Hello,

We supply small chip fabs and university cleanrooms that still run 200 mm wafers. They need a bench-top spin rinse dryer with one chamber, which rinses a cassette of 25 wafers in ultrapure water and spins it dry in nitrogen. We expect to sell 200 a year.

The cassette is the standard PFA one: 232 mm over its flanges, 128 mm over its feet, 202 mm high, 203 mm long, 2.4 kg when full. It is loaded by hand and must come to rest the way it went in. We need 100 wafers an hour, with no drop visible under a bright lamp. Nothing that the water touches may rust or shed particles.

With the door shut, the machine may be 600 mm wide, 800 mm high and 1,050 mm deep, connection stubs included, and weigh 130 kg with a full cassette. A microscope often shares the bench, so it mustn't shake, and no leak may run onto the bench.

The door must stay locked until the load stands still, also after a power cut. When it is wide open, people will push on its edge; allow for 150 N.

Each site has:
- water at 2.1 to 2.8 bar, at most 20 l/min, in 3/4 inch tube
- nitrogen at 2.1 to 2.4 bar, at most 350 l/min, in 1/2 inch tube
- drain and exhaust in 1-1/2 inch Schedule 40 pipe, 48.3 mm outside
- single-phase mains, 208 to 240 V, on a 20 A circuit

It should cost no more than 9,000 euros to make. The builder makes wet benches. He has one stainless welder, whose hours are scarce, and tooling money for a small mould or two, not for large ones.

Regards

The designer's answer:

**Which way the axis lies**

The cassette sets the scale. If I put the spin axis 80 mm below its top and 122 mm above its feet, its upper corners sweep a radius of √(116² + 80²) = 141 mm and its feet 138 mm, so nothing sticks out much further than the rest. A rotor 330 mm across holds it, in a bowl of 381 mm bore.

An upright axis would drain well, but door, bowl, spindle and motor in line take 772 mm. With 48 mm for tray and mounts that makes 820 mm, over the 800 allowed. A belt would fold the motor alongside, but belts shed dust. A level axis fits the bench's depth, yet leaves water standing in the bowl and nothing to hold the cassette in. So the axis lies nearly level and falls 10° to the rear. The bowl drains backward, and 2.4 kg × 9.81 × sin 10° = 4 N keeps the cassette against the rotor's back plate. The motor drives the spindle directly.

**The rotor**

Two 8 mm plates of 316L carry four rebated bars, welded into mortises. A cassette flange lies 116 mm off the axis, and PFA that warms by 75 K grows there by about 116 × 0.00013 × 75 = 1.1 mm, so I give it 1.25 mm a side. Two rods with PTFE sleeves close the cassette's open top, 2.5 mm clear of the wafers. I estimate 91 N/mm² in the bars at 1,800 rpm, still to be tested. At 1,200 rpm a wafer's rim feels 125.7² × 0.1 = 1,580 m/s², about 160 g, which throws the water off.

The motor is a 373 W brushed DC type: 373 / 188.5 = 2 N m at 1,800 rpm. It runs from single-phase mains, and it brakes without any: when the contactor drops, its closed poles lay two 22 ohm resistors in parallel across the armature, 90 / 11 = 8 A at first.

The cassette must stop upright. A servo would do that, but the cost aim speaks against it. A pneumatic cylinder of 38 mm bore presses a roller on a heart-shaped cam instead, and turns the rotor to its notch from either side.

**A door that locks itself**

A latch with its own solenoid, beside a compression gasket, means two mechanisms. I tried to do with one: an FKM tube round the window, inflated to 1.4 bar, which seals against the bowl's mouth and swells behind it. A holding valve keeps the gas in when the power fails. It opens only when the positioner has gas, and the positioner's solenoid gets current only through a timer that waits 40 s after the motor's contactor drops. I expect the braked rotor to stand after 30 s. With a failed brake it would outlast the timer, so the controller switches that solenoid on only when the tachometer, too, has given no pulse for 2 s. If the pulses fail while the motor is driven, it must stop the motor and keep the door shut; that rule isn't in the model yet and has to be added before release. A pin through the back panel can release the door by hand.

The door opens 140° and is held by a slotted stay. 150 N at its edge, 402 mm from the hinge, works against a stay arm of 47 mm: 150 × 402 / 47 = 1,280 N, and the lower hinge pin sees about 1,400 N. An 8 mm pin set 20 mm deep straight into polypropylene (PP) would press it with over 40 N/mm² at the mouth, beyond its yield. So the pin stands in a steel socket, 12 mm across and 47 mm long: 1,400 / (12 × 47) × (4 + 6 × 3.5 / 47) = 11 N/mm².

**What may shake, and what may leak**

The microscope calls for isolation. A ballast as heavy as the 62 kg that I want to calm would bring the machine to about 167 kg. Instead bowl, frame, drive and door float together on four rubber mounts, with a gap of 4 mm round the door.

Below them lies a welded PP tray with a drain. Its float switch opens at 3 mm of water and shuts the water valve, whose spring needs no power. The joints with the site's water tube and drain pipe lie behind the back panel, where they would drip on the bench. So a trough, routed from 50 mm PP plate and welded to the panel, reaches 105 mm out under them. A hole joins it to the tray, and the tray's drain sits in its rear wall. Water leaves the bowl through a trap with a 40 mm seal, and the gas by a pipe of its own ahead of it.

**Water and gas**

Nine swirl nozzles with 2.2 mm orifices should pass 15 l/min at 2.4 bar, hence 15 × √(2.8 / 2.4) = 16 l/min at most. A 3.4 mm orifice holds the nitrogen to about 260 l/min. That is 5 g/s, so a cartridge of 350 W at 240 V warms it by up to 350 / (5 × 1.04) = 67.3 K. At 2.1 bar the gas flow falls with the absolute pressure, which makes it 67.3 × 3.4 / 3.1 = 74 K, or 94 °C from gas at 20 °C. One of 375 W at 220 V would give a fifth more at 240 V and warm the gas by 94 K, and the cassette would outgrow its play: 116 × 0.00013 × 94 = 1.4 mm. Two 290 W blankets warm the bowl.

Three separate high-purity valves need fittings between them; one PVDF block holds three seats and saves those. A PTFE diaphragm at each seat parts the fluid from piston and stem. At 2.1 bar a 46 mm piston with a 12 mm stem lifts with π/4 × (46² − 12²) × 0.21 = 325 N against a spring of 210 N.

**Where the welder's hours go**

I keep stainless welding mostly for bowl and rotor. A drawn bowl would save seams, but 200 a year don't pay for its press tool. So a 2 mm wall is rolled and welded to a laser-cut faceplate and back, with a bent trough along its foot, and the whole is electropolished. Spindle parts are turned, and shaft and seal spacer are of hardened 17-4PH.

The cabinet is routed mostly from 12 mm PP sheet, which this builder knows. Edges stand 3 mm deep in rebates, which locate them for hot-gas welding. Frame, cradle and power box are folded 304. The door seal alone gets moulds, two small ones, for an open U and its lid, which are bonded into a tube.

Motor, bearings, shaft seals, cylinder, solenoids, heaters, filter, switches and rail-mounted electrics are bought.

**Order of assembly**

The tray comes first, with mounts, drain box and brake resistors. On the bench the bowl gets its manifolds, frame and spindle; the spindle's flange is screwed on from inside the bowl. This unit is lowered onto its mounts and the rotor bolted in through the mouth. Valves, gas plate and power box follow on the back panel, then the door, the lift-off shroud, the controller and the front cover.

**Check against the brief**

- Size: met. 533 mm over the screw heads, 722 mm high, 995 mm deep to the end of the tray's drain fitting, against 600, 800 and 1,050 mm. Wide open, the door reaches about 260 mm past the right side.
- Mass: met, on an estimate of 105 kg with a full cassette, against 130 kg.
- 100 wafers an hour: to be tested. Each cassette has 900 s. Sealing, purging, drying and stopping take 4 + 10 + 360 + 50 = 424 s, which leaves 476 s for rinsing and handling.
- Cassette fits and stops upright: the fit is met cold, with 234.5 mm for the flanges' 232, 129.5 for the feet's 128 and 204.2 for the height of 202. At 95 °C only about 0.1 mm of play a side is left, so the welded seats' tolerance has still to be worked out, and the hot fit and the positioner are to be tested.
- Dry wafers: to be tested.
- No rust or particles: missed at the shaft, for the rest to be tested. The 17-4PH seal spacer resists rust less well than 316L, and the lip seal on it runs dry while drying, so both are wear parts. A gap swept with nitrogen, still to be sized, must replace the lip, and a spacer of 316L this one; the shaft stays as it is, since its magnetic steel serves the fluid seal behind.
- Vibration: missed with a short load, for the rest to be tested. The rotor is balanced for a full cassette only; short lots need dummy wafers, it must not spin empty, and no switch watches for vibration. One on the bowl's frame must drop the motor's contactor; its place, its wiring and the level at which it opens have still to be worked out.
- Leaks: missed ahead of the water valve. A leak there isn't shut off, and the tray's 19 mm drain copes only with a small one. The tray's float switch must also shut a valve off the bench, in the site's water tube; that valve, its cable and its plug have still to be chosen. For the rest, to be tested.
- Locked door: missed with a burst seal, not shown against a hard pull, for the rest to be tested. In a power cut the holding valve keeps a sound seal inflated. If the seal bursts, its pressure switch stops the motor, but nothing else holds the door while the rotor runs down. I estimate even a sound seal's grip at 130 to 200 N, which a hard pull on the handle may overcome, with or without power. A spring bolt, which a tool can release in a power cut, must hold it too until the positioner has turned the rotor upright; its place, its drive and its strength have still to be worked out. None of the changes that I ask for in this list is in the model that follows; all of them hold up its release.
- 150 N on the open door: to be tested. The PP round the lower hinge's socket bears 11 N/mm² against a yield of about 30, but the pin's bending and the rest of the load's path must be calculated before release.
- Water and nitrogen: 16 and about 260 l/min against 20 and 350, not counting the gas for the shaft's gap; to be tested.
- Connections: met, with flare fittings for 3/4 and 1/2 inch tube and two 48.3 mm pipe stubs, but the tray's drain needs a 1 inch hose besides, and the site's water tube a valve with its cable.
- Mains: 1,600 W / 208 V = 8 A in steady running; the peak while the rotor speeds up is to be tested.
- 9,000 euros and the welder's hours: neither is shown; parts, bought units and hours have to be added up before release. The cam instead of a servo, the valve block and the PP cabinet keep the cost down; the door's bolt and the other changes add to it.

One more doubt is heat. Gas should enter at up to 95 °C; the acrylic window and the PVC drain box count on a bowl at 60 °C. That needs measuring first. At 208 V the cartridge gives only 350 × (208 / 240)² = 263 W, which warms the gas by 263 / (5 × 1.04) = 51 K, so drying must be tested at that voltage too.

design.py (build123d, millimetres) builds the pieces and their assembly, and ends with product, the parts list, where each made piece names the folder of its shop programs. Its other words: bodies: what moves as one, the first standing still; joins: how the copies of a body hold; joints: a tree, each at 0 in the pose drawn; after: joints that move first; holds_by: the pair that keeps a setting, or hand, or load; stops: copies that meet at the end of a range; loops: pins that close a linkage; springs: their two ends; order: each copy with the way it comes from, and how far; show: about six seconds of the product at work; comes_out: pulls right out; along: threaded on before the wire is fixed; bends: pressed aside as the other moves; yearly: how many are made in a year; spec: the ratings, loads, sizes and flows of such a product; drives: what moves each axis; tools: tool points with their payload; harnesses: wires and cables with their ends, holds and runs, cut to length. Part 1 of 8:

FILE: design.py
"""Wafer spin rinse dryer: one chamber, for one cassette of 25 wafers of 200 mm."""
from math import atan, atan2, copysign, cos, degrees, dist, radians, sin, sqrt, tan

from build123d import *


# Places on the bowl are x (right), v (up along the door) and d (depth behind the door's face).
UP, DOWN, RIGHT, LEFT, REAR, FRONT = (0, 0, 1), (0, 0, -1), (1, 0, 0), (-1, 0, 0), (0, 1, 0), (0, -1, 0)
SIDES = (-1, 1)


def polar(r, angle, x=0, y=0):
    return x + r * cos(radians(angle)), y + r * sin(radians(angle))


def circle_of(n, d, start=0):
    return [polar(d / 2, start + 360 * i / n) for i in range(n)]


def corners(w, h, x=0, y=0):
    return [(x + i * w / 2, y + j * h / 2) for j in SIDES for i in SIDES]


def moved(points, by):
    return [(x + by[0], y + by[1]) for x, y in points]


def both_sides(half):
    return [*half, *((-x, y) for x, y in reversed(half))]


# Rebates and dados are boxes x0, x1, y0, y1, and run so far past an open edge
RUN_OUT = 6


def across(width, y0, y1):
    return -width / 2 - RUN_OUT, width / 2 + RUN_OUT, y0, y1


def at_ends(width, t, y0, y1):
    return [(*sorted((s * (width / 2 - t), s * (width / 2 + RUN_OUT))), y0 - RUN_OUT, y1 + RUN_OUT) for s in SIDES]


# ---- Threads and holes
CLEAR = {3: 3.4, 4: 4.5, 5: 5.5, 6: 6.6, 8: 9}
PITCH = {3: 0.5, 4: 0.7, 5: 0.8, 6: 1, 8: 1.25, 10: 1.5}
G_18, G_14, G_38, G_12, G_34 = 9.728, 13.157, 16.662, 20.955, 26.441  # ISO 228 pipe threads, sealed at the face by each fitting's own ring; parallel
NPT_14 = 13.7  # ASME B1.20.1, the gas filter's ports
PITCH |= {G_18: 0.907, G_14: 1.337, G_38: 1.337, G_12: 1.814, G_34: 1.814, NPT_14: 1.411, 12: 1.5, 16: 1.5, 20: 1.5, 30: 1.5}
SCREWED = {5: 4, G_18: 7, G_14: 10, G_38: 10, G_12: 13, G_34: 9, NPT_14: 10}  # how far a fitting goes in
PORT = {5: 7, G_18: 11, G_14: 15, G_38: 15, G_12: 19}  # how deep its port is drilled
COUNTERBORE = {4: 8, 6: 11}
SNAP_WALL, SNAP_ROOM = 3, 8  # what a snap-in switch grips, and how much larger the recess for its barbs is
FIT = 0.04  # a spigot is so much under its bore
SPRING_WASHER_T = 0.5  # DIN 137, pressed flat
CLINCH = {3: 4.2, 4: 5.4, 6: 8.7}  # holes for self-clinching nuts and standoffs
TAB_T, TAB_L, TAB_PITCH = 0.8, 8, 12  # quick-connect tabs, IEC 61210
TABS = [(s * TAB_PITCH / 2, 0) for s in SIDES]

# ---- Main sizes
WIDTH, HEIGHT = 527, 722
DEPTH = 860
TILT = 10
AXIS_X, AXIS_Y, AXIS_Z = 4, 54, 376  # where the bowl's axis leaves the door's face
COS, SIN, TAN = cos(radians(TILT)), sin(radians(TILT)), tan(radians(TILT))
OUT, IN = (0, -COS, SIN), (0, COS, -SIN)
RISE, FALL = (0, SIN, COS), (0, -SIN, -COS)
BOWL = Plane((AXIS_X, AXIS_Y, AXIS_Z), RIGHT, OUT).location


def spot(x, v, d):
    return AXIS_X + x, AXIS_Y + d * COS + v * SIN, AXIS_Z - d * SIN + v * COS


def lean_y(z, d):
    """y of the leaning plane at depth d, at height z."""
    return AXIS_Y + d / COS + (z - AXIS_Z) * TAN


# ---- Cabinet
SHEET, EDGE, BEVEL, HEAD_SINK = 12, 2, 3, 6.5
INNER_W, BACK_Y, ROOF_Z = WIDTH - 2 * SHEET, DEPTH - SHEET, HEIGHT - SHEET
PLINTH_H, CREASE_Z, PANEL_D = 43, 598.5, 10
PANEL_BACK_D = PANEL_D + SHEET
FASCIA_Y, SHROUD_Y = lean_y(CREASE_Z, PANEL_D), lean_y(CREASE_Z, PANEL_BACK_D)
PANEL_ENDS = [(z - AXIS_Z + PANEL_D * SIN) / COS for z in (PLINTH_H, CREASE_Z)]  # v
LAP_W, LAP_H, LAP_T = 490, 6, 6  # the front panel's tongue, which stands in a rebate of the fascia
COVER_SCREW_X, COVER_SCREW_V = 239, -323
FOOT_AF, FOOT_H, FOOT_STUD_L, FOOT_TAP_L, FOOT_BOSS, FOOT_FLANGE = 36, 6, 25, 31, 30, 38
FEET = [(s * 205, y) for y in (35, 630, 825) for s in SIDES]
FLOOR_Z = FOOT_H + SHEET
TRAY_DRAIN_BORE = 19  # level with the floor
TRAY_DRAIN = (-70, FLOOR_Z + TRAY_DRAIN_BORE / 2)  # x, z
REAR_TROUGH_L, REAR_TROUGH_TOP, REAR_TROUGH_NOTCH = 105, 55, (72, 38)  # the notch lets the site's drain pipe pass: its width, and the height of its foot
LEAK_AT, LEAK_H, LEAK_FOOT_T, LEAK_SCREWS = (-115, 700), 32, 3, [(0, s * 21) for s in SIDES]
HOUSED, DADO_R, WELD_PLAY = 3, 5, 0.2  # a welded panel stands so deep in its rebate or dado
HOUSED_W, HOUSED_TOP = INNER_W + 2 * HOUSED, ROOF_Z + HOUSED
CLEAT_W, CLEAT_REAR, CLEAT_TOP, CLEAT_TAP_L = INNER_W - 2 * COVER_SCREW_X, 42, 72, 18
SKIRT_L, SKIRT_T, SKIRT_Y, SKIRT_FOOT, SKIRT_TOP = 740, SHEET + HOUSED, 430, 21, 104
SKIRT_SCREWS = [(u, 32) for u in (-300, 0, 300)]
RIM_SCREWS = moved(SKIRT_SCREWS, (SKIRT_Y, 0))
SIDE_SCREWS = [(DEPTH - SHEET / 2, z) for z in (330, 660)]  # y, z
GRIP, GRIP_R, GRIP_FLOOR, GRIPS = (110, 34), 12, 4, [(s * 180, 74) for s in SIDES]  # through the side panel and into the skirt behind it
# The left hatch opens on the fuses, the right one on valves, filter, heater and probe
HATCH_AT, HATCH_W, HATCH_H, HATCH_T, HATCH_R, HATCH_LEDGE, HATCH_PLAY = (670, 370), 336, 496, 4, 12, 18, 0.5
HATCH_SCREWS = [(s * (HATCH_W - HATCH_LEDGE) / 2, i * (HATCH_H - HATCH_LEDGE) / 2) for i in (-1, 0, 1) for s in SIDES]
INSERT, INSERT_L = 5, 6
BULKHEAD_Y, BULKHEAD_Z = 122, 592
SNAPS = [(s * 239, 650) for s in SIDES]  # x, z
SNAP_HOLE, SNAP_TAP_L, SIDE_TAP_L = 8, 9, 21
SHELF_W, SHELF_L = 290, 190
VENT, VENT_W, VENT_H = (AXIS_X, 255), 160, 140
VENT_T, VENT_SCREWS, VENT_EARTH = 2, corners(VENT_W + 16, VENT_H + 16), (-60, -40)
FAN, FAN_SCREWS = 80, corners(71.5, 71.5)

# ---- Door
DOOR_T, DOOR_HALF, DOOR_FOOT, DOOR_GAP, DOOR_CORNER = 20, 206, 283, 4, 11
DOOR_CUT_TOP, DOOR_CUT_FOOT = 117, 179  # legs of the two 45 degree corners
HINGE_W, HINGE_H, HINGE_GAP, NOTCH_R = 32.5, 50, 3.5, 5
HINGE_SCREW_X, HINGE_SCREW_PITCH = 182.5, 32
HINGE_SLEEVE, HINGE_SLEEVE_RIM = 8.5, 1
HINGE_V = {1: DOOR_HALF - HINGE_H / 2, -1: HINGE_H / 2 - DOOR_FOOT}
HINGE_SCREWS = [(HINGE_SCREW_X, v + s * HINGE_SCREW_PITCH / 2) for v in HINGE_V.values() for s in SIDES]
PIN, PIN_X, PIN_D, PIN_IN_DOOR, PIN_IN_BLOCK = 8, 196, 10, 20, 24
PIN_PRESS, PIN_PLAY, PIN_TIP, PIN_HOLE = 0.08, 0.1, 0.6, 8.1
LOWER_PIN_L, LOWER_PIN_PITCH, JAM_NUT_H = 20, 1, 3  # so deep in socket and bush
# 150 N on the open door's handle put 1400 N on the lower pin; its socket and bush spread that to 11 and 8 N/mm2 in the PP
HINGE_BUSH, DOOR_BUSH_L, HINGE_SOCKET_L, BUSH_VENT = 12, 60, 47, 4
# The seal's gas passes faceplate, upper hinge block, hollow pin and door, so that no tube flexes
PIN_MOUTH, DOOR_LIFT, GAS_WAY, GAS_WAY_V = 9.5, 3, 3, 187
PIN_RINGS = (5, 1.8, PIN, [3.5 - PIN_IN_BLOCK, PIN_IN_DOOR])
HINGE_RING, HINGE_RING_SEAT, HINGE_RING_H = (7.1, 1.8), 10.7, 1.35  # ISO 3601-2
# The stay is a slotted link under the bowl. Two buffers on its tail meet the lugs of its guide; if they are crushed, the slot's end meets the guide pin
# before the door meets the front panel
DOOR_SWING = 140
STAY_X, STAY_V, STAY_PIVOT_D, STAY_GUIDE_D = 20, -240, 12, 41
STAY_W, STAY_T, STAY_PIN, STAY_PIN_HEAD, STAY_SLOT, STAY_PIVOT, STAY_BUSH = 15, 6, 6, 10, 6.3, 8, 10
STAY_GROOVE_L, STAY_GROOVE_W, STAY_GROOVE_H, STAY_GROOVE_X = 84, 7, 16, 50
STAY_PIVOT_L, STAY_PIVOT_SINK, STAY_THREAD, STAY_THREAD_L, STAY_TAP_L, DRIVER_SLOT = 48, 15, 10, 11, 30, (1.5, 2.4)
STAY_GAP, STAY_WINDOW, STAY_WASHER_T = 9.6, (9, 68), 1.6
STAY_LUG_W, STAY_LUG_HOLE, STAY_TAB, STAY_TAB_L = 22, 6.2, 12, 4
BUFFER, BUFFER_H, BUFFER_TRAVEL = 20, 7, 2.5
STAY_OPEN = Vector(STAY_X - PIN_X, STAY_PIVOT_D - PIN_D).rotate(Axis.Z, DOOR_SWING) + Vector(PIN_X - STAY_X, PIN_D - STAY_GUIDE_D)  # x, d from guide to pivot
STAY_L, STAY_SWING = STAY_OPEN.length + (STAY_LUG_W + BUFFER) / 2, DOOR_SWING - degrees(atan2(STAY_OPEN.X, -STAY_OPEN.Y))
SIGHT, SIGHT_BEVEL, SIGHT_LAND, WINDOW_SINK = 183, 203, 0.5, 4.5
WINDOW_SCREWS = circle_of(8, 330, 22.5)
WINDOW, WINDOW_D, WINDOW_T, WINDOW_LEAD, WINDOW_TAP_L = 350, 12, 30, 2, 11
SEAL_D, SEAL_W, SEAL_H, SEAL_ROOT, SEAL_STRETCH, SEAL_FOOT, SEAL_SKIN, SEAL_CORNER = 22, 16, 7, 337, 1, 1, 1, 2.5
SEAL_INSIDE = SEAL_ROOT - SEAL_STRETCH
SEAL_HOLLOW = (SEAL_INSIDE + 2 * SEAL_FOOT, SEAL_INSIDE + 2 * (SEAL_H - SEAL_SKIN))  # diameters
CLOSURE_L, SEAL_STEM, SEAL_STEM_L, SEAL_NOTCH = 2.5, SEAL_H - SEAL_FOOT - SEAL_SKIN - 0.2, SEAL_D - WINDOW_D, 5
SEAL_FEED, SEAL_FEED_ANGLE, SEAL_FEED_R, CHANNEL_END, CHANNEL_W, CHANNEL_H = 2.5, 43, sum(SEAL_HOLLOW) / 4, 176, 10, 16
SEAL_FEED_X, SEAL_FEED_V = polar(SEAL_FEED_R, SEAL_FEED_ANGLE)
HANDLE_L, HANDLE_W, HANDLE_PROUD, HANDLE_T, HANDLE_CORNER = 140, 15, 14, 1.5, 5
HANDLE_SCREW_V, HANDLE_SCREW_D, HANDLE_TAP_L = 50, 11, 14
BUMPER, REED = (-190, -85), (-143, 143)
MAGNET, MAGNET_SEAT, MAGNET_H, MAGNET_TAP_L = (-135, 147), 10.3, 3, 10  # over one end of the reed, where its field runs along it
REED_SCREWS, REED_HOLE = (-9, 9), -34  # along the door switch
BUSHING = polar(REED_HOLE, 45, *REED)
FACE_CLIPS, SEAL_TUBE_CLIPS = [(-213, v) for v in (-220, -75, 70)], [(192, v) for v in (-210, -60, 90)]
BUTTON_X, STOP_V, START_V = -178, -199, -252
BUTTON_HOLE, BUTTON_NECK, BUTTON_H, BUTTON_STROKE = 35, 22, 19, 2.5
BUTTON_L = 40

# ---- Bowl and frame
BORE, WALL, MOUTH = 381, 2, 357
BOWL_R = BORE / 2 + WALL
RING_D, FACE_D, FACE_T, BACK_D, BACK_T = 24, 30, 5, 340, 4
MOUTH_LEAD, MOUTH_LEAD_L, MOUTH_ROUND, RING_PILOT_L = 1, 3, 1.5, 2
DRUM_D = FACE_D + FACE_T
DRUM_L = BACK_D - DRUM_D
FACE_HALF, FACE_TOP, FACE_FOOT = 222, 215, 295
STAY_GRIP, STAY_CLIP = STAY_GAP + 2 * FACE_T + 0.4, 5  # from the guide pin's head to its groove for DIN 6799
LIP_ANGLE, TROUGH_SLOPE, TROUGH_FLOOR, TROUGH_R, TROUGH_BEND = -59, 9, 98, 22, 135
DRAIN, DRAIN_OD, DRAIN_ID = (100, -186), 42, 38
DRIVE_HOLE, FLANGE_SCREWS = 191, circle_of(12, 206.5)
SEAM = 5
RINSE_ANGLE, NOZZLE_D, NOZZLE_PITCH, NOZZLE_N = 30, 190, 26.7, 9
NOZZLES = [(i - NOZZLE_N // 2) * NOZZLE_PITCH for i in range(NOZZLE_N)]
NOZZLE_AF, NOZZLE_WAY, NOZZLE_ORIFICE, NOZZLE_CONE, NOZZLE_HOLE = 13, 5, 2.2, 4, 11
SWIRLER, SWIRLER_T, SWIRLER_PRESS, SWIRLER_SEAT, SWIRL_WAY, SWIRL_R, SWIRL_ANGLE = 6, 2, 0.1, -1, 1, 1.5, 45
SWIRL_WAYS = [Axis((*polar(SWIRL_R, a), 0), (*polar(sin(radians(SWIRL_ANGLE)), a + 90), cos(radians(SWIRL_ANGLE)))) for a in (0, 120, 240)]
NOZZLE_WASHER, NOZZLE_WASHER_T, NOZZLE_R = (15, 9.8), 1, BORE / 2 - 0.9
DRY_ANGLE, DRY_PORT, DRY_PITCH = 134, 14, 25
DRY_STUDS = (-32, 32)
BLEED_ANGLE, BLEED_D, BLEED, BLEED_H, BLEED_BOSS, BLEED_WAY = 59, 327, 10, 14, 16, 3
WALL_HOLES = [(NOZZLE_HOLE, RINSE_ANGLE, [NOZZLE_D + u for u in NOZZLES]), (DRY_PORT, DRY_ANGLE, [NOZZLE_D + s * DRY_PITCH / 2 for s in SIDES]),
              (BLEED + 0.2, BLEED_ANGLE, [BLEED_D])]
MANIFOLD_W, RINSE_L, RINSE_H, GALLERY_H, GALLERY_L, DRY_L, DRY_H, DRY_CHAMBER_H = 26, 256, 30, 17, 244, 84, 22, 5
GASKET_T, GASKET_STUD_HOLE, MANIFOLD_CORNER, MANIFOLD_R = 2, 10, 3, BOWL_R + 1.6
SADDLE_H = MANIFOLD_R - sqrt(MANIFOLD_R ** 2 - (MANIFOLD_W / 2) ** 2)
CLAMPS, CLAMP_W, CLAMP_T, CLAMP_STUD_Y = [(i * 3.5 * NOZZLE_PITCH, 0) for i in (-1, 0, 1)], 16, 5, 18
CLAMP_HOLES = [(0, s * CLAMP_STUD_Y) for s in SIDES]
DRY_STUD_L, RINSE_STUD_L = 35, 50
BLANKET_W, BLANKET_L, BLANKET_ANGLES = 152, 197, (183, -3)
LUG_T, LUG_W, LUG_L, LUG_PITCH = 12, 24, 110, 80
LUG_CLIP, LUG_CLIP_ANGLE = (6, 49), 60  # it leads a blanket's wires clear over the rim of the bowl's back
LUGS = [(-150, DRUM_D + LUG_W / 2), (-90, BACK_D + BACK_T + LUG_W / 2)]  # v, d
FRAME_BOLTS = [spot(0, v + s * LUG_PITCH / 2, d)[1:] for v, d in LUGS for s in SIDES]
HINGE_POST = (10 - FACE_FOOT, FACE_TOP - 10)  # from v, to v
FRAME_T, FRAME_FRONT, FRAME_TOE, FRAME_REAR, FRAME_H, FRAME_GAP, FRAME_GAP_Y = 3, 55, 68, 590, 234, 300, 395
MOUNT, MOUNT_H = 40, 30
FRAME_Z = FLOOR_Z + MOUNT_H
MOUNTS = [(AXIS_X + s * 190, y) for y in (90, 555) for s in SIDES]
FRAME_EARTH, FRAME_CLIPS = (AXIS_X - 170, 510), [(AXIS_X + s * 170, y) for s, row in zip(SIDES, ((460, 320, 180), (480, 370, 260, 150))) for y in row]

# ---- Spindle and motor
FLANGE, FLANGE_END_D, FLANGE_BORE, FLANGE_TAP_L = 227, 356, 44, 9
FLANGE_RING, FLANGE_GROOVE, FLANGE_GROOVE_H = (215, 2), (214.6, 220), 1.5  # round the screws, whose holes are blind
WEEP_W, WEEP_H, WEEP_R = 6, 5, 78
FLANGE_CLIPS = [polar(100, 270 + s * 75) for s in SIDES]  # between its screws
SEAL_LAND, JOURNAL, TAIL, NOSE = 40, 30, 20, 25
JOURNAL_PRESS, TAIL_PLAY, UNDERCUT_W = 0.01, 0.02, 2
BEARING, BEARING_W, BEARING_D = 62, 16, (376, 430)  # 6206
CIRCLIP_GROOVE, CIRCLIP_GROOVE_W, CIRCLIP_T = 65, 2.15, 2  # DIN 472
CIRCLIP_D = (BEARING_D[0] + BEARING_W + CIRCLIP_T + 0.5, BEARING_D[1] - 0.2)  # their rear faces
HOUSING, HOUSING_FLANGE, HOUSING_FLANGE_T, HOUSING_SPIGOT = 100, 140, 12, 80
HOUSING_SCREWS, PLATE_SCREWS, RETAINER_SCREWS = circle_of(6, 120), circle_of(6, 82, 30), circle_of(4, 74, 45)
HOUSING_TAP_L, PLATE_TAP_L, RETAINER_TAP_L, POST_TAP_L, BRACKET_TAP_L = 12, 15, 9, 16, 18
RETAINER_T, RETAINER_GAP, LIP_SEAL_W, FLUID_SEAL_D, FLUID_SEAL_W = 3, 0.5, 8, FLANGE_END_D - 3.5, 20
HOUSING_END_D, PLATE_RECESS, PLATE_SINK = BEARING_D[1] + BEARING_W, 2, 4
PLATE_D, PLATE_T, PLATE_R, PLATE_TOP, PLATE_BORE = HOUSING_END_D - PLATE_RECESS, 12, 92, 100, 56
JOURNALS = [(BEARING_D[0] + UNDERCUT_W, BEARING_D[0] + BEARING_W + 3), (BEARING_D[1] - 3, HOUSING_END_D - 2)]  # from d, to d
THREAD_RELIEF = 3
POST_D, POST_AF, POST_L, POSTS, STUD_L = PLATE_D + PLATE_T, 17, 86, circle_of(4, 156), 11.5
POST_PILOT, POST_PILOT_L, POST_SEAT_L, POST_PLAY = 12, 2.5, 3, 0.08  # the posts centre the motor plate
MOTOR_PLATE_D, MOTOR_PLATE_T = POST_D + POST_L, 10
MOTOR_D, MOTOR, MOTOR_L, ARMATURE = MOTOR_PLATE_D + MOTOR_PLATE_T, 114, 220, 66
MOTOR_SPIGOT, MOTOR_SHAFT, MOTOR_SCREWS = 70, 14, circle_of(4, 85, 45)  # IEC 71 B14
COUPLING, COUPLING_D, COUPLING_L, HUB_L, SPIDER_T = 40, 496, 50, 17, 12
SHAFT_END_D = COUPLING_D + HUB_L
KEY, KEY_L, KEY_D, KEY_IN_SHAFT, KEY_IN_HUB = 6, 22, 478, 3.5, 2.8  # DIN 6885
MOTOR_SOCKET, MOTOR_EARTH, MOTOR_EARTH_L = (0, 100, -93), (-30, 70, -110), 9
CRADLE_V, CRADLE_TOP, CRADLE_FLANGE, CRADLE_SADDLE = (-105, -15), 15, 40, 110
CRADLE_D, CRADLE_POSTS = MOTOR_D + FRAME_T, [POSTS[0], *POSTS[2:]]
CRADLE_BOLT_V, CRADLE_BOLT_D, CRADLE_BOLT_HOLE, CRADLE_CLIP = (-85, -35), 530, 8, (165, -45)  # the wide holes let the cradle take the motor where it hangs
CRADLE_BOLTS, CRADLE_TIE = [spot(0, v, CRADLE_BOLT_D)[1:] for v in CRADLE_BOLT_V], (-60, -82)
GUARD_T, GUARD_L, GUARD_H, GUARD_SCREW_V, GUARD_TAP_L = 2, 106, 160, (20, 70), 12
PLATE_CORNER, PLATE_CLIPS = 12, [(s * 50, 84) for s in SIDES]

# ---- Rotor positioner and tachometer
CAM_D, CAM_T, CAM_LOW, CAM_HIGH, TACHO_D = POST_D + 3.5, 9, 27, 40, 492
CAM_HUB, CAM_L, CAM_SCREW_D = 40, TACHO_D - CAM_D, 480
TACHO, TACHO_SLOTS, TACHO_SCREWS, TACHO_TAP_L = 116, 30, circle_of(2, 30), 8
SENSOR_ANGLE, SENSOR_R, SENSOR_H, SENSOR_HOLES = 225, 57, 30, [(7, -12), (7, 12)]
SENSOR_BOARD, SENSOR_PLUG, TACHO_TRACK = (26, 34), (8, 0), 100
PIVOT, PIVOT_PIN, PIVOT_AF, BUSH = (-75, 43.5), 8, 14, 10
CLIP_GROOVE, CLIP_GROOVE_W = 6, 0.75  # DIN 6799
LEVER_D, LEVER_T, LEVER_W, LEVER_PLAY, FORK_T, FORK_L = POST_D + 14, 10, 20, 0.2, 7, 26
FORK_SLOT_L, FORK_SLOT_W = 14, 8.1
CYLINDER_X, STROKE = 45, 25
ROLLER, ROLLER_STUD, ROLLER_STUD_L = 19, 8, 20  # KR19
CYLINDER_D, CYLINDER_L, CYLINDER_NOSE = LEVER_D + LEVER_T - FORK_T / 2, 76, 20
CYLINDER_OD, CYLINDER_BORE, CYLINDER_ROD, CYLINDER_PISTON = 40, 38, 10, (52, 60)
CYLINDER_SWITCH_H, CYLINDER_SWITCH_L, CYLINDER_SOCKET = sum(CYLINDER_PISTON) / 2 - STROKE, 26, (CYLINDER_OD / 2 + 7, 0, 21)
BRACKET_W, BRACKET_T, BRACKET_SEAT = 60, 12, CYLINDER_D - PLATE_D - PLATE_T / 2
BRACKET_SCREWS = [(s * 22, -BRACKET_SEAT) for s in SIDES]
LEVER_REACH = CYLINDER_X - PIVOT[0]
LEVER_L, LEVER_ANGLE = LEVER_REACH + 8, degrees(atan(STROKE / 2 / LEVER_REACH))
ROLLER_ARM = -PIVOT[0] / cos(radians(LEVER_ANGLE))
CLEVIS_V, CLEVIS_L = PIVOT[1] + STROKE / 2, 30
ROD_THREAD = [CLEVIS_V + h - PLATE_TOP - BRACKET_T for h in (16, 36)]

# ---- Rotor and load
ROTOR, ROTOR_T, ROTOR_FRONT_D, ROTOR_BACK_D = 330, 8, 108, 308  # 1800 rpm bend the loaded supports to 91 N/mm2
BAR_D = ROTOR_FRONT_D + ROTOR_T
BAR_L = ROTOR_BACK_D - BAR_D
DRIVE_PLATE, DRIVE_PLATE_D, DRIVE_PLATE_T, PILOT, PILOT_H = 100, ROTOR_BACK_D + ROTOR_T, 12, 40, 7
# On the shaft's nose, z counts forward from the drive plate's face
DRIVE_HUB, DRIVE_HUB_L, SPACER_BORE, SPACER_L = 48, 19, 30, 15
SHAFT_CAP, SHAFT_CAP_SEAT, SHAFT_CAP_H, SHAFT_CAP_L, CAP_PIN, SHAFT_CAP_PINS, SHAFT_CAP_PIN_L = 34, 1, 6, 16, 4, circle_of(2, 20), 3.5
NOSE_END, NOSE_TAP_L, LAND_START = SHAFT_CAP_SEAT - 0.5, 21, -DRIVE_HUB_L - SPACER_L
DRIVE_KEY, DRIVE_KEY_H, DRIVE_KEY_L, DRIVE_KEY_Z, DRIVE_KEY_IN_SHAFT, DRIVE_KEY_IN_HUB = 8, 7, 16, -9.5, 4, 3.3  # DIN 6885
KEYWAYS = [(NOSE, DRIVE_KEY_Z, DRIVE_KEY_L, DRIVE_KEY, DRIVE_KEY_IN_SHAFT), (TAIL, DRIVE_PLATE_D - KEY_D, KEY_L, KEY, KEY_IN_SHAFT)]
CAP_RING, SPACER_RING = (30, 1.8, SHAFT_CAP, [2.6]), (26.5, 1.8, SPACER_BORE, [LAND_START + SPACER_L / 2])
ROTOR_BOLTS, LOCK_WASHER_T = circle_of(4, 70, 45), {6: 2.2, 8: 2}
WAFER, WAFER_T, WAFER_V = 200, 0.725, -3  # SEMI M1
SLOT_N, SLOT_PITCH, FIRST_SLOT, SLOT_W, SLOT_SPAN, CASSETTE_L = 25, 6.35, 25.4, 1.8, 203.2, 203  # SEMI E1
CASSETTE_TOP, CASSETTE_FOOT = (116, 80), (64, -122)
TOP_PLAY, FOOT_PLAY, HEAD_PLAY = 1.25, 0.75, 2.2  # at 95 C the PFA has grown by 1.15 and 0.65 a side, and by 2 in height
SEAT_TOP, SEAT_FOOT = (CASSETTE_TOP[0] + TOP_PLAY, CASSETTE_TOP[1] + HEAD_PLAY), (CASSETTE_FOOT[0] + FOOT_PLAY, CASSETTE_FOOT[1])
SUPPORT, REBATE, SHOULDER, TENON_L = 20, 7, 4, ROTOR_T - 1
SUPPORT_MID = SUPPORT / 2 - REBATE  # the bar's middle, from the rebate's corner
SUPPORTS = [(*SEAT_TOP, 0), (-SEAT_TOP[0], SEAT_TOP[1], 90), (-SEAT_FOOT[0], SEAT_FOOT[1], 180), (*SEAT_FOOT, 270)]
LEAD_IN, LEAD_ANGLE, RING_ROOM, RING_LEAD = 19, 30, 1.5, 4
ROD, SLEEVE, SLEEVE_PRESS, SLEEVE_LEAD, SLEEVE_LEAD_L = 12, 16, 0.08, 1.2, 10
WAFER_PLAY, WAFER_ROOM = 2.5, 3.5  # to the sleeves and in the ring: a cassette that rides its upper guides still keeps the wafers off both
RODS = [polar(WAFER / 2 + SLEEVE / 2 + WAFER_PLAY, 90 + s * 19, 0, WAFER_V) for s in SIDES]
PLATE_WINDOWS = circle_of(6, 170)
PLATE_BALANCE = 18, [polar(137, a) for a in (257, 270, 283)]  # holes that balance the loaded rotor in two planes
RING_BALANCE = 24, [polar(141, a) for a in (51, 77, 103, 129)]

# ---- Drain
DRAIN_END_D, ELBOW_D = 390, 400
_, ELBOW_Y, INLET_Z = spot(*DRAIN, ELBOW_D)
INLET_X = AXIS_X + DRAIN[0]
BOX_X, BOX_Y, BOX_W, BOX_L, BOX_H, BOX_T = 49, 500, 190, 100, 148, 6
BOX_HOUSED, BOX_DADO_R = 2, 2.5
BOX_Z, CROSS_WALL = FLOOR_Z + BOX_T, BOX_L - 2 * (BOX_T - BOX_HOUSED)
BOX_SCREWS = corners(110, BOX_L + 20, 32)
PIPE, PIPE_WALL, PIPE_OUT = 48.3, 3.7, 40  # 1-1/2 in Schedule 40
PIPE_Y = BOX_Y + BOX_L / 2 - BOX_T
# Water passes under the baffle and falls over the weir: at 17 l/min it stands 5 under the bowl's drain, and 54 under the exhaust's lip
TRAP_GAP, TRAP_SEAL, WEIR_X, SPLASH_W, SPLASH_H = 16, 40, -28, 66, 60
WEIR_H = TRAP_GAP + TRAP_SEAL
PIPES = OUTFALL, EXHAUST = (-11, 69), (85, 142)  # x, z
EXHAUST_Y, EXHAUST_LIP, EXHAUST_MOUTH = BOX_Y + BOX_T / 2 - BOX_HOUSED, 12, (6, 40)  # the lip above the pipe's axis, the mouth along it
PROBE, PROBE_SOCKET, PROBE_CLIP = (72, 22), (-24, 0, 22), (-51, 30)
RESISTOR, RESISTORS, RESISTOR_HOLES = (-5, 790), [(s * 25, 0) for s in SIDES], [(-10.7, -19.8), (10.7, 19.8)]  # each takes 1.4 kJ of the rotor's 3.4 at 1800 rpm
RESISTOR_SCREWS = [hole for where in RESISTORS for hole in moved(RESISTOR_HOLES, where)]
RESISTOR_PLATE_T, RESISTOR_PLATE_SCREWS, RESISTOR_EARTH = 6, corners(100, 80), (-50, 0)
RESISTOR_LIFT = 90  # the plate stands astride the drain pipe, above what the tray can hold
BOOT, BOOT_Y, BOOT_H = 8, 35, 8  # their potted terminals

# ---- Valves, gas and heat on the back panel
VALVE_AT, VALVE_L, VALVE_W, VALVE_H, BLOCK_EDGE = (190, 500), 180, 60, 69, 1.5
VALVES = {"water": 55, "purge": 0, "dry": -55}
VALVE_SEATS = [(x, 0) for x in VALVES.values()]
VALVE_SCREWS, BLOCK_TAP_L, ORIFICE_X = corners(55, 36), 17, -13
SEAT_H, LOW_PORT, HIGH_PORT, THROAT, THROAT_FOOT, CHAMBER = 36, 22, 48, 12, 15, 26
GAS_GALLERY, WATER_GALLERY, PILOT_GALLERY = 10, 11, 4
CHECK, CHECK_L, CHECK_X, CHECK_WAY = 10, 18, 21, 8  # the check valve's seat, between purge and water chambers
VALVE_LIFT, POPPET, POPPET_H, POPPET_TAP_L, POPPET_LAND, POPPET_AF, POPPET_FLAT_L = 4, 18, 26, 18, 14.4, 12, 9
DIAPHRAGM, DIAPHRAGM_T, DIAPHRAGM_WEB, DIAPHRAGM_SINK = 42, 0.5, 34, 5  # its seat, its thickness, the part that flexes, and how deep it lies in the block
STEM, STEM_TIP, STEM_TIP_L, STEM_END = 12, 6, 14, SEAT_H + POPPET_H + DIAPHRAGM_T - VALVE_H  # heights on an actuator count from the block's face
BONNET, BONNET_H, BONNET_FLOOR, BONNET_SPIGOT_L, BONNET_NOSE, BONNET_SCREWS = 54, 36, 16, 3, 36.2, corners(42, 42)
ACTUATOR_SCREWS = [screw for seat in VALVE_SEATS for screw in moved(BONNET_SCREWS, seat)]
PILOT_PORT_H, PILOT_WAY, PILOT_WAY_R, TELLTALE, TELLTALE_H, TELLTALE_ROOM = 9, 2.5, 21.5, 2, 3, (14, 4.5)
PISTON, PISTON_Z, PISTON_T, PISTON_PLAY = 46, 18, 10, 0.16
CAP_T, CAP_BOSS, CAP_H, CAP_VENT, CAP_WASHER_T = 10, 38, 27, 3, 0.8
SPRING, SPRING_WIRE, SPRING_COILS, SPRING_FREE, SPRING_L = 28, 3, 4.5, 47, 30  # 170 N on the seat, 210 N open
# O-rings: bore, cord, the bore that they seal, and their heights
NOSE_RING = (36, 2, DIAPHRAGM, [(DIAPHRAGM_T - DIAPHRAGM_SINK - BONNET_SPIGOT_L) / 2])
STEM_RING, PISTON_RING = (8.75, 1.8, STEM, [8]), (41, 2.5, PISTON, [PISTON_Z + PISTON_T / 2])
RING_SQUEEZE, SLIDING_SQUEEZE, GROOVE_W = 0.2, 0.12, {1.8: 2.4, 2: 2.7, 2.5: 3.3}  # ISO 3601-2
GAS_AT, GAS_W, GAS_H, GAS_PORT_H, GAS_SCREWS = (190, 100), 70, 44, 26, [(-25, -13), (25, 13)]
NIPPLE_L, FILTER_L, FITTING_L, PILOT_FITTING_L, PILOT_ELBOW_L, SWITCH_L = 8, 120, 30, 14, 18, 38
INLET_NECK = SHEET + 2  # brings the hexagons of both supply fittings outside the back panel
GAS_ORIFICE, BLEED_ORIFICE = 3.4, 0.8  # 260 l/min for purging and drying, 17 l/min at all times
SEAL_ORIFICE = 0.4  # ahead of regulator and pressure switch: a sound door seal fills in 4 s, a burst one holds under 0.1 bar and the switch opens
ELBOW_RISE = 0.7  # of its length
# The cartridge draws out to the right, under the valve block and toward the hatch
HEATER_AT, HEATER_L, HEATER_W, HEATER_H, CARTRIDGE_L, CARTRIDGE_HEAD_L = (-5, 355), 150, 45, 35, 120, 32
HEATER_BORE, HEATER_BORE_L, HEATER_BORE_H, HEATER_IN, HEATER_OUT, HEATER_SCREWS, THERMOSTAT_TAP_L = 14.5, 141, 14, -45, 58, corners(60, 32), 9
HEATER_OFF, HEATER_EARTH, HEATER_WAY, THERMOSTAT_H = HIGH_PORT - HEATER_BORE_H, (20, 0), 10, 16
SERVICE_AT, SERVICE_W, SERVICE_H, SERVICE_T, SERVICE_GAP = (10, 505), 210, 350, 6, 12
SERVICE_SCREWS, SERVICE_OFF = corners(SERVICE_W - 16, 276, SERVICE_AT[0], 534), SERVICE_GAP + SERVICE_T
CARTRIDGE_CLIPS, SERVICE_EARTH = [(x, 415) for x in (-60, 80)], (-80, 545)  # x, z
HEATER_SPACER_L = HEATER_OFF - SERVICE_OFF
PILOTS_AT, BANK_L, BANK_W, BANK_H, PILOT_SCREWS = (10, 595), 140, 30, 25, [(s * 62, 0) for s in SIDES]
STATIONS = {name: 25 * i for i, name in enumerate(("seal", "positioner", "dry", "purge", "water"), -2)}
STATION_PITCH, STATION_WAY, STATION_SCREWS, STATION_TAP_L = 3.8, 1.5, circle_of(2, 9.7), 8  # the face of a 15 mm valve: supply, outlet and exhaust in a row
MAIN, MAIN_TAIL, MAIN_Y, MAIN_H = 8.8, 8, 7.5, 16.5  # the supply and exhaust mains are drilled from both ends, and their narrower tails plugged
OUTLET_H, BANK_TAP_L = 6, 10
SOLENOID_SOCKET, PILOT_DUCT_AT = (0, 40, 8), (10, 665)
REGULATOR_AT, REGULATOR_W, REGULATOR_H, REGULATOR_SCREWS, GAUGE_PORT_H = (-40, 490), 40, 32, [(-15, -15), (15, 15)], 16
HOLDING_VALVE_L, HOLDING_PILOT, TEE_L = 32, (18, 0, 16), 30
RELEASE_H, RELEASE_HOLE = 22, 8  # a pin through the back panel works the holding valve's manual release
RELEASE = (REGULATOR_AT[0], REGULATOR_AT[1] + REGULATOR_W / 2 + RELEASE_H)
FEED_CLIPS = [(134, z) for z in (200, 350, 500)]  # x, z
PANEL_TIES, GAS_LEAD_TIES = [(-115, z) for z in range(580, 219, -120)], [(x, 174) for x in (-68, 22, 112)]  # x, z: down beside the power box, and across under the vent
# Ports: thread, mouth, way, and the size and length of the passage behind it
VALVE_PORTS = [(G_12, (VALVES["water"], 0, 0), UP),
               (G_14, (-VALVE_L / 2, 0, LOW_PORT), RIGHT, GAS_GALLERY, VALVE_L / 2 + VALVES["purge"]),
               (G_38, (VALVE_L / 2, 0, HIGH_PORT), LEFT, WATER_GALLERY, VALVE_L / 2 - VALVES["water"]),
               (G_14, (VALVES["dry"], VALVE_W / 2, HIGH_PORT), FRONT, GAS_GALLERY, VALVE_W / 2),
               (G_18, (ORIFICE_X, VALVE_W / 2, LOW_PORT), FRONT, PILOT_GALLERY, VALVE_W / 2)]
GAS_PORTS = [(G_38, (0, 0, 0), UP, GAS_GALLERY, GAS_PORT_H + 3), (G_18, (0, 0, GAS_H), DOWN, PILOT_GALLERY, GAS_H - GAS_PORT_H),
             (G_14, (0, GAS_H / 2, GAS_PORT_H), FRONT, GAS_GALLERY, GAS_H / 2), (G_18, (-GAS_W / 2, 0, GAS_PORT_H), RIGHT, PILOT_GALLERY, GAS_W / 2)]
HEATER_PORTS = [(G_12, (-HEATER_L / 2, 0, HEATER_BORE_H), RIGHT, HEATER_BORE, HEATER_BORE_L),
                (G_14, (HEATER_IN, -HEATER_W / 2, HEATER_BORE_H), REAR, HEATER_WAY, HEATER_W / 2),
                (G_14, (HEATER_OUT, 0, HEATER_H), DOWN, HEATER_WAY, HEATER_H - HEATER_BORE_H), (G_18, (HEATER_IN, 0, HEATER_H), DOWN, PILOT_GALLERY, HEATER_H - HEATER_BORE_H)]
PILOT_PORTS = [*((G_18, (s * BANK_L / 2, row * MAIN_Y, MAIN_H), (-s, 0, 0), MAIN if row == s else MAIN_TAIL, BANK_L / 2 + 1) for s in SIDES for row in SIDES),
               *((5, (x, -BANK_W / 2, OUTLET_H), REAR, PILOT_WAY, BANK_W / 2 + 1) for x in STATIONS.values())]

# ---- Controller
PANEL_X, PANEL_Z, OPENING_W, OPENING_H, OPENING_BEVEL = -95, 651.5, 236, 74, 4
DISPLAY, DISPLAY_W, DISPLAY_H = (-17, 24), 209, 27
KEYS, KEYS_Y, KEYS_H = [(-18, 19), (19, 41), (66, 41)], -8, 19  # middle and width of each key field
ROCKER, ROCKER_W, ROCKER_H = (104, 7), 19, 33
MEMBRANE_W, MEMBRANE_H, MEMBRANE_T, EMBOSS_H, KEY_GAP, FILTER_T = 254, 88, 0.375, 1, 0.2, 2
EMBOSS_INSET = MEMBRANE_T * tan(radians(45 / 2))
# Behind the membrane
BEZEL_W, BEZEL_H, BEZEL_T, BOSS_T, BEZEL_TAP_L = 264, 108, 5, 12, 9
BEZEL_SCREWS, ROCKER_L = corners(240, 100), 25
KEY_SWITCHES, KEY_SWITCH_H = {"MODE": -18, "LEFT": 8, "RIGHT": 30, "MINUS": 55, "PLUS": 77}, 13
DIGIT_GROUPS, DIGIT_PITCH, DIGIT_H = [(-103, 1), (-27, 3), (56, 4)], 13.5, 19  # middle and number of the digits for step, resistivity or time, and speed
CHASSIS_W, CHASSIS_H, CHASSIS_L, CHASSIS_T = 250, 82, 200, 1.5
CHASSIS_Z, LID_H = PANEL_Z - CHASSIS_H / 2, 2 * CHASSIS_T
CHASSIS_SCREWS, LID_SCREWS = (-30, 30), (50, 170)  # heights on the bezel; lengths along the chassis
LID_SCREW_H, BOARD_T, BOARD_CORNER, BOARD_HOLE, STANDOFF = CHASSIS_H - 12, 1.6, 2, 3.2, 8
DISPLAY_BOARD, DISPLAY_BOARD_AT, DISPLAY_BOARD_Z = (200, 68), (-13, 2), EMBOSS_H - KEY_GAP - KEY_SWITCH_H
DISPLAY_HOLES = [(x, y) for y in (-28, 5) for x in (-95, 13, 73)]
DRIVER_ROOM, DRIVER_ROOM_AT, DRIVER_ROOM_H = (60, 34), (-53, -11), 5
DISPLAY_PLUG = (-28, -11)
LOGIC_BOARD, LOGIC_Y, LOGIC_HOLES = (200, 130), 133, [(x, y) for y in (-59, 59) for x in (-94, 0, 94)]
LOGIC_PLUGS = {"display": (-41, -56), "rocker": (80, -57)}
SOCKET_X, SOCKET_Y, SOCKET_H, SOCKET_SCREWS = 47, CHASSIS_L - CHASSIS_T - LOGIC_Y - 9.12, 6.25, [(s * 23.52, 0) for s in SIDES]  # D-subminiature, 25 ways, IEC 60807-3
SOCKET_Z, JACK_H, HOOD_L = STANDOFF + BOARD_T + SOCKET_H, 4.8, 46

# ---- Rebates and dados of cabinet and drain box
FLOOR_REBATE, BACK_REBATE = across(WIDTH, 0, FLOOR_Z), (BACK_Y, DEPTH + RUN_OUT)
PLINTH_DADOS = [FLOOR_REBATE, *at_ends(WIDTH, SHEET, FOOT_H, PLINTH_H)]
RIM_DADOS = [(0, DEPTH + RUN_OUT, 0, FLOOR_Z), (*BACK_REBATE, 0, PLINTH_H + RUN_OUT)]
SIDE_DADOS = [(*BACK_REBATE, PLINTH_H - RUN_OUT, HOUSED_TOP + RUN_OUT), (BULKHEAD_Y, BULKHEAD_Y + SHEET, BULKHEAD_Z - DADO_R, HOUSED_TOP + RUN_OUT),
              (SKIRT_Y - SKIRT_L / 2, SKIRT_Y + SKIRT_L / 2, PLINTH_H - RUN_OUT, SKIRT_TOP)]
SHELF_DADO = (BULKHEAD_Y, BULKHEAD_Y + SHEET + SHELF_L + DADO_R, CHASSIS_Z - SHEET, CHASSIS_Z)

BULKHEAD_DADO = (-HOUSED_W / 2 - RUN_OUT, SHELF_W - HOUSED_W / 2 + DADO_R, CHASSIS_Z - SHEET - PANEL_Z, CHASSIS_Z - PANEL_Z)
TOP_DADOS = [across(WIDTH, *BACK_REBATE), across(WIDTH, BULKHEAD_Y, BULKHEAD_Y + SHEET), *at_ends(WIDTH, SHEET, SHROUD_Y, DEPTH)]
LAP_REBATE = across(LAP_W, CREASE_Z - PANEL_Z - RUN_OUT, CREASE_Z - PANEL_Z + LAP_H)
SKIRT_REBATE = across(SKIRT_L, SKIRT_FOOT - RUN_OUT, PLINTH_H)
BAFFLE_X, WEIR_FACES = (-BOX_T / 2, BOX_T / 2), (WEIR_X - BOX_T / 2, WEIR_X + BOX_T / 2)
BOX_WALL_DADOS = [*at_ends(BOX_W, BOX_T, 0, BOX_H), (*BAFFLE_X, TRAP_GAP - BOX_DADO_R, BOX_H + RUN_OUT), (*WEIR_FACES, -RUN_OUT, WEIR_H + BOX_DADO_R)]
BOX_FLOOR_DADOS = [*at_ends(BOX_W, BOX_T, BOX_T - BOX_L / 2, BOX_L / 2 - BOX_T), *(across(BOX_W, y, y + BOX_T) for y in (-BOX_L / 2, BOX_L / 2 - BOX_T)),
                   (*WEIR_FACES, -BOX_L / 2, BOX_L / 2)]
BOX_COVER_DADOS = [*at_ends(BOX_W, BOX_T, -BOX_L / 2, BOX_L / 2), *(across(BOX_W, y0, y1) for y0, y1, _, _ in at_ends(BOX_L, BOX_T, 0, 0)), (*BAFFLE_X, -BOX_L / 2, BOX_L / 2),
                   (BAFFLE_X[0], SPLASH_W + BOX_DADO_R, *BAFFLE_X)]
SPLASH_DADO = (*BAFFLE_X, BOX_H - SPLASH_H - BOX_DADO_R, BOX_H + RUN_OUT)

# ---- Power box
# In the box, x runs toward the front, y up, and z from its floor toward the lid
POWER_X, POWER_W, POWER_H, POWER_DEEP, POWER_T, POWER_LID_T = -140, 230, 600, 90, 2, 1.5
POWER_Y, POWER_Z = BACK_Y - POWER_W / 2, PLINTH_H + POWER_H / 2  # it stands on two foot bosses, above what the tray can hold
POWER_MID = POWER_X - POWER_DEEP / 2
POWER_SCREW_X, POWER_SCREW_Z, POWER_POSTS = -216, (240, 410, 580), corners(204, 570)
INLET_AT_Z, INLET_CUT, INLET_SCREWS, BREAKER_Z, BREAKER_CUT = 100, (33, 25), (-21, 21), 160, (22, 44)
INLET_L, INLET_TABS = 26, {"L": (-6.5, -4), "N": (6.5, -4), "PE": (0, 4)}
BREAKER_L, BREAKER_TABS = 42, {f"{net} {side}": (INLET_TABS[net][0], y) for side, y in (("line", 13), ("load", -13)) for net in "LN"}
RAIL_Y, RAIL_L, RAIL_SCREWS = (-212.5, -62.5), 160, (-73, 73)
# On the rails: rail, place, width, height, depth and poles
RAIL_UNITS = {"terminals": (0, 25, 48, 48, 47, 8), "filter": (0, -25, 45, 85, 62, 3), "motor fuse": (1, -65, 17.5, 78, 66, 1), "heater fuse": (1, -47, 17.5, 78, 66, 1),
              "contactor": (1, -8, 45, 58, 64, 6), "supply": (1, 44, 53, 90, 62, 4)}
TERMINAL_H = 25
FUSE_WINDOW, FUSES_AT = (44, 50), ((RAIL_UNITS["motor fuse"][1] + RAIL_UNITS["heater fuse"][1]) / 2, RAIL_Y[1])  # in the lid, over the finger-safe holders
SPEED_AT, SPEED_W, SPEED_H, SPEED_PITCH, SPEED_SCREWS = (-20, 75), 84, 32, 7.5, corners(98, 64)
# The speed controller's terminals: side, middle and poles
SPEED_TERMINALS = {"A+": (-1, -37.5, 1), "A-": (-1, -25, 1), "L": (-1, 0, 1), "N": (-1, 12.5, 1), "PE": (-1, 25, 1), "motor": (1, -25, 3), "set-point": (1, 12.5, 2)}
DUCT_W, DUCT_H, DUCT_BEAD_H, DUCT_T, DUCT_PITCH, DUCT_SLOT, LONG_DUCT, SHORT_DUCT = 25, 60, 55, 1.5, 12.5, 6.5, 400, 170
# Wiring ducts: middle, angle and length
DUCTS = {"mains": (-98, 50, 90, LONG_DUCT), "signal": (98, 50, 90, LONG_DUCT), "lower": (0, -137.5, 0, SHORT_DUCT), "upper": (0, 12.5, 0, SHORT_DUCT)}


def duct_screws(x, y, angle, length):
    return [polar(s * (length / 2 - 35), angle, x, y) for s in SIDES]


DUCT_SCREWS = [at for duct in DUCTS.values() for at in duct_screws(*duct)]
POWER_NUTS = [*POWER_POSTS, *((x, y) for y in RAIL_Y for x in RAIL_SCREWS), *moved(SPEED_SCREWS, SPEED_AT), *DUCT_SCREWS]
RELAY_AT, RELAY_BOARD, RELAY_HOLES = (-43, 225), (80, 96), corners(68, 84)
MAINS_PITCH, MAINS_X, MAINS_ROW = 7.62, 17, 16  # each plug is 15 thick
RELAY_PLUGS = {"relays": (-32, 23), "thermostat blanket": (MAINS_X, 2 * MAINS_ROW), "thermostat": (MAINS_X - MAINS_PITCH / 2, -2 * MAINS_ROW),
               **{name: (MAINS_X + MAINS_PITCH / 2, MAINS_ROW * i) for i, name in enumerate(("heater", "mains", "plain blanket"), -1)}}
DRIVER_AT, DRIVER_BOARD, DRIVER_HOLES = (42, 187.5), (82, 116), corners(72, 106)
DRIVER_PLUGS = {**{name: (32, DUCT_PITCH * i) for i, name in enumerate(("speed", "contactor", "probe", "tachometer", "start", "stop", "door"), -3)},
                **{name: (11 * i, 52) for i, name in enumerate(STATIONS, -2)}, **{name: (11 * i, 43) for i, name in enumerate(("seal pressure", "fan", "gas pressure"), -1)},
                "leak": (22, -29), "upright": (22, -39), "supply": (22, -50), "harness": (-33, 10), "relays": (-34, -24)}
# Earth studs and tie mounts in the floor: x, y, and the angle at which the wire leaves
INNER_EARTHS, EARTH_STACK = {"inlet": (-62, -280, 90), "rail": (82, -282, 180)}, 1.3
OUTER_EARTHS = {"to vent": (-27, -93, 270), "to brake": (-57, -236, 90), "to motor": (0, -10, 90), "to frame": (80, -268, 0),
                "to heater": (-42, 100, 270), "to plate": (-30, 202, 180)}
BOX_TIES = {"blankets": [(-4, 126, 0), (78, 126, 0)], "buttons": [(90, -218, -20)], "leak": [(62, -236, 225)]}
GROMMET, GROMMET_HOLES = 25, {"valves": (42, 279), "heaters": (-55, 140), "frame": (95, -187.5)}
GLAND, SENSOR_GLAND, GLAND_THREAD_L = 16, 12, 8
GLAND_SIZES = {GLAND: (19, 15.2, 21.2, 25, 8), SENSOR_GLAND: (15, 12, 16.7, 22, 4.5)}  # EN 62444: hexagon, neck, cap, length and bore
GLAND_HOLES, SENSOR_GLAND_AT, HARNESS_GLAND = {"motor": (62.5, 50), "brake": (62.5, -180)}, (55, 108), (266, 64)  # the last: y, z on the front wall
WALL_TIE, LOOM_CLIP, DRYING_CLIP = (-166, 35), (-27, 14), (80, 33)  # y, z inside the front wall; x, z on the top wall; x, y outside the floor
CLIP_BORES, CLIP_T, CLIP_REACH = {"Loom clip": 8, "Cable clip": 6, "Tube clip": 4, "Heater clip": 6.4, "Hot tube clip": 9.5}, 1.2, 6.5
LANE, TRUNK_X = 6, 103  # single wires lie so far beside the middle of a long duct; the sensor loom lies along the front wall
TIE_REACH, TIE_H = 9, 5  # from a tie mount's screw to its bridge, and the bridge's height
# The cores of the control cable and of the display's ribbon, in their order
INPUTS = ["START", "STOP_OK", "DOOR_OK", "GAS_OK", "SEAL_OK"]
OUTPUTS = ["SEAL", "POSITIONER", "DRY", "PURGE", "WATER", "CONTACTOR", "HEATER", "BLANKETS"]
HARNESS = ["+24V", "+24V", "+24V_ON", "+24V_ON", "GND", *INPUTS, "UPRIGHT", *OUTPUTS, "TACHO", "SPEED", "THERMISTOR", "GND", "CELL_A", "CELL_B"]
RIBBON = ["+5V", "GND", "DIN", "LOAD", "SCLK", "MODE", "LEFT", "RIGHT", "MINUS", "PLUS"]


# ---- Features that many pieces share
def block(w, h, z0, z1, places=((0, 0),), radius=0, mode=Mode.ADD):
    with BuildSketch(Plane.XY.offset(z0)) as s:
        with Locations(*places):
            RectangleRounded(w, h, radius) if radius else Rectangle(w, h)
    extrude(s.sketch, z1 - z0, dir=UP, mode=mode)


def pocket(w, h, z0, z1, places=((0, 0),), radius=0):
    block(w, h, z0, z1, places, radius, Mode.SUBTRACT)


def slab(x0, x1, y0, y1, z0, z1, radius=0, mode=Mode.ADD):
    block(x1 - x0, y1 - y0, *sorted((z0, z1)), [((x0 + x1) / 2, (y0 + y1) / 2)], radius, mode)


def dados(boxes, z0, z1, radius=DADO_R):
    for box in boxes:
        slab(*box, z0, z1, radius, Mode.SUBTRACT)


def boss(d, z0, z1, places=((0, 0),), mode=Mode.ADD):
    with Locations(*[(x, y, (z0 + z1) / 2) for x, y in places]):
        Cylinder(d / 2, abs(z1 - z0), mode=mode)


def bore(d, z0, z1, places=((0, 0),)):
    boss(d, z0, z1, places, Mode.SUBTRACT)


def drill(d, depth, starts, along, mode=Mode.SUBTRACT):
    with Locations(*[Plane(p, z_dir=along).location for p in starts]):
        Cylinder(d / 2, depth, align=(Align.CENTER, Align.CENTER, Align.MIN), mode=mode)


def drill_point(d, start, along):
    """The cone that a twist drill leaves."""
    with Locations(Plane(start, z_dir=along).location):
        Cone(d / 2, 0, 0.3 * d, align=(Align.CENTER, Align.CENTER, Align.MIN), mode=Mode.SUBTRACT)


def lead_in(d, start, along):
    """A 90 degree countersink in a bore's mouth, so that it doesn't shave an O-ring."""
    with Locations(Plane(start, z_dir=along).location):
        Cone(d / 2, 0, d / 2, align=(Align.CENTER, Align.CENTER, Align.MIN), mode=Mode.SUBTRACT)


def countersink(m, starts, along):
    """For ISO 10642 heads."""
    with Locations(*[Plane(p, z_dir=along).location for p in starts]):
        Cone(1.12 * m, m / 2, 0.62 * m, align=(Align.CENTER, Align.CENTER, Align.MIN), mode=Mode.SUBTRACT)


def hexagon(af, z0, z1, mode=Mode.ADD):
    with BuildSketch(Plane.XY.offset(z0)) as s:
        RegularPolygon(af / 2, 6, major_radius=False)
    extrude(s.sketch, z1 - z0, dir=UP, mode=mode)


def turn(*profile, mode=Mode.ADD):
    """Revolves a profile of (diameter, z) about z."""
    with BuildSketch(Plane.XZ) as s:
        Polygon(*[(d / 2, z) for d, z in profile], align=None)
    revolve(s.sketch, Axis.Z, mode=mode)
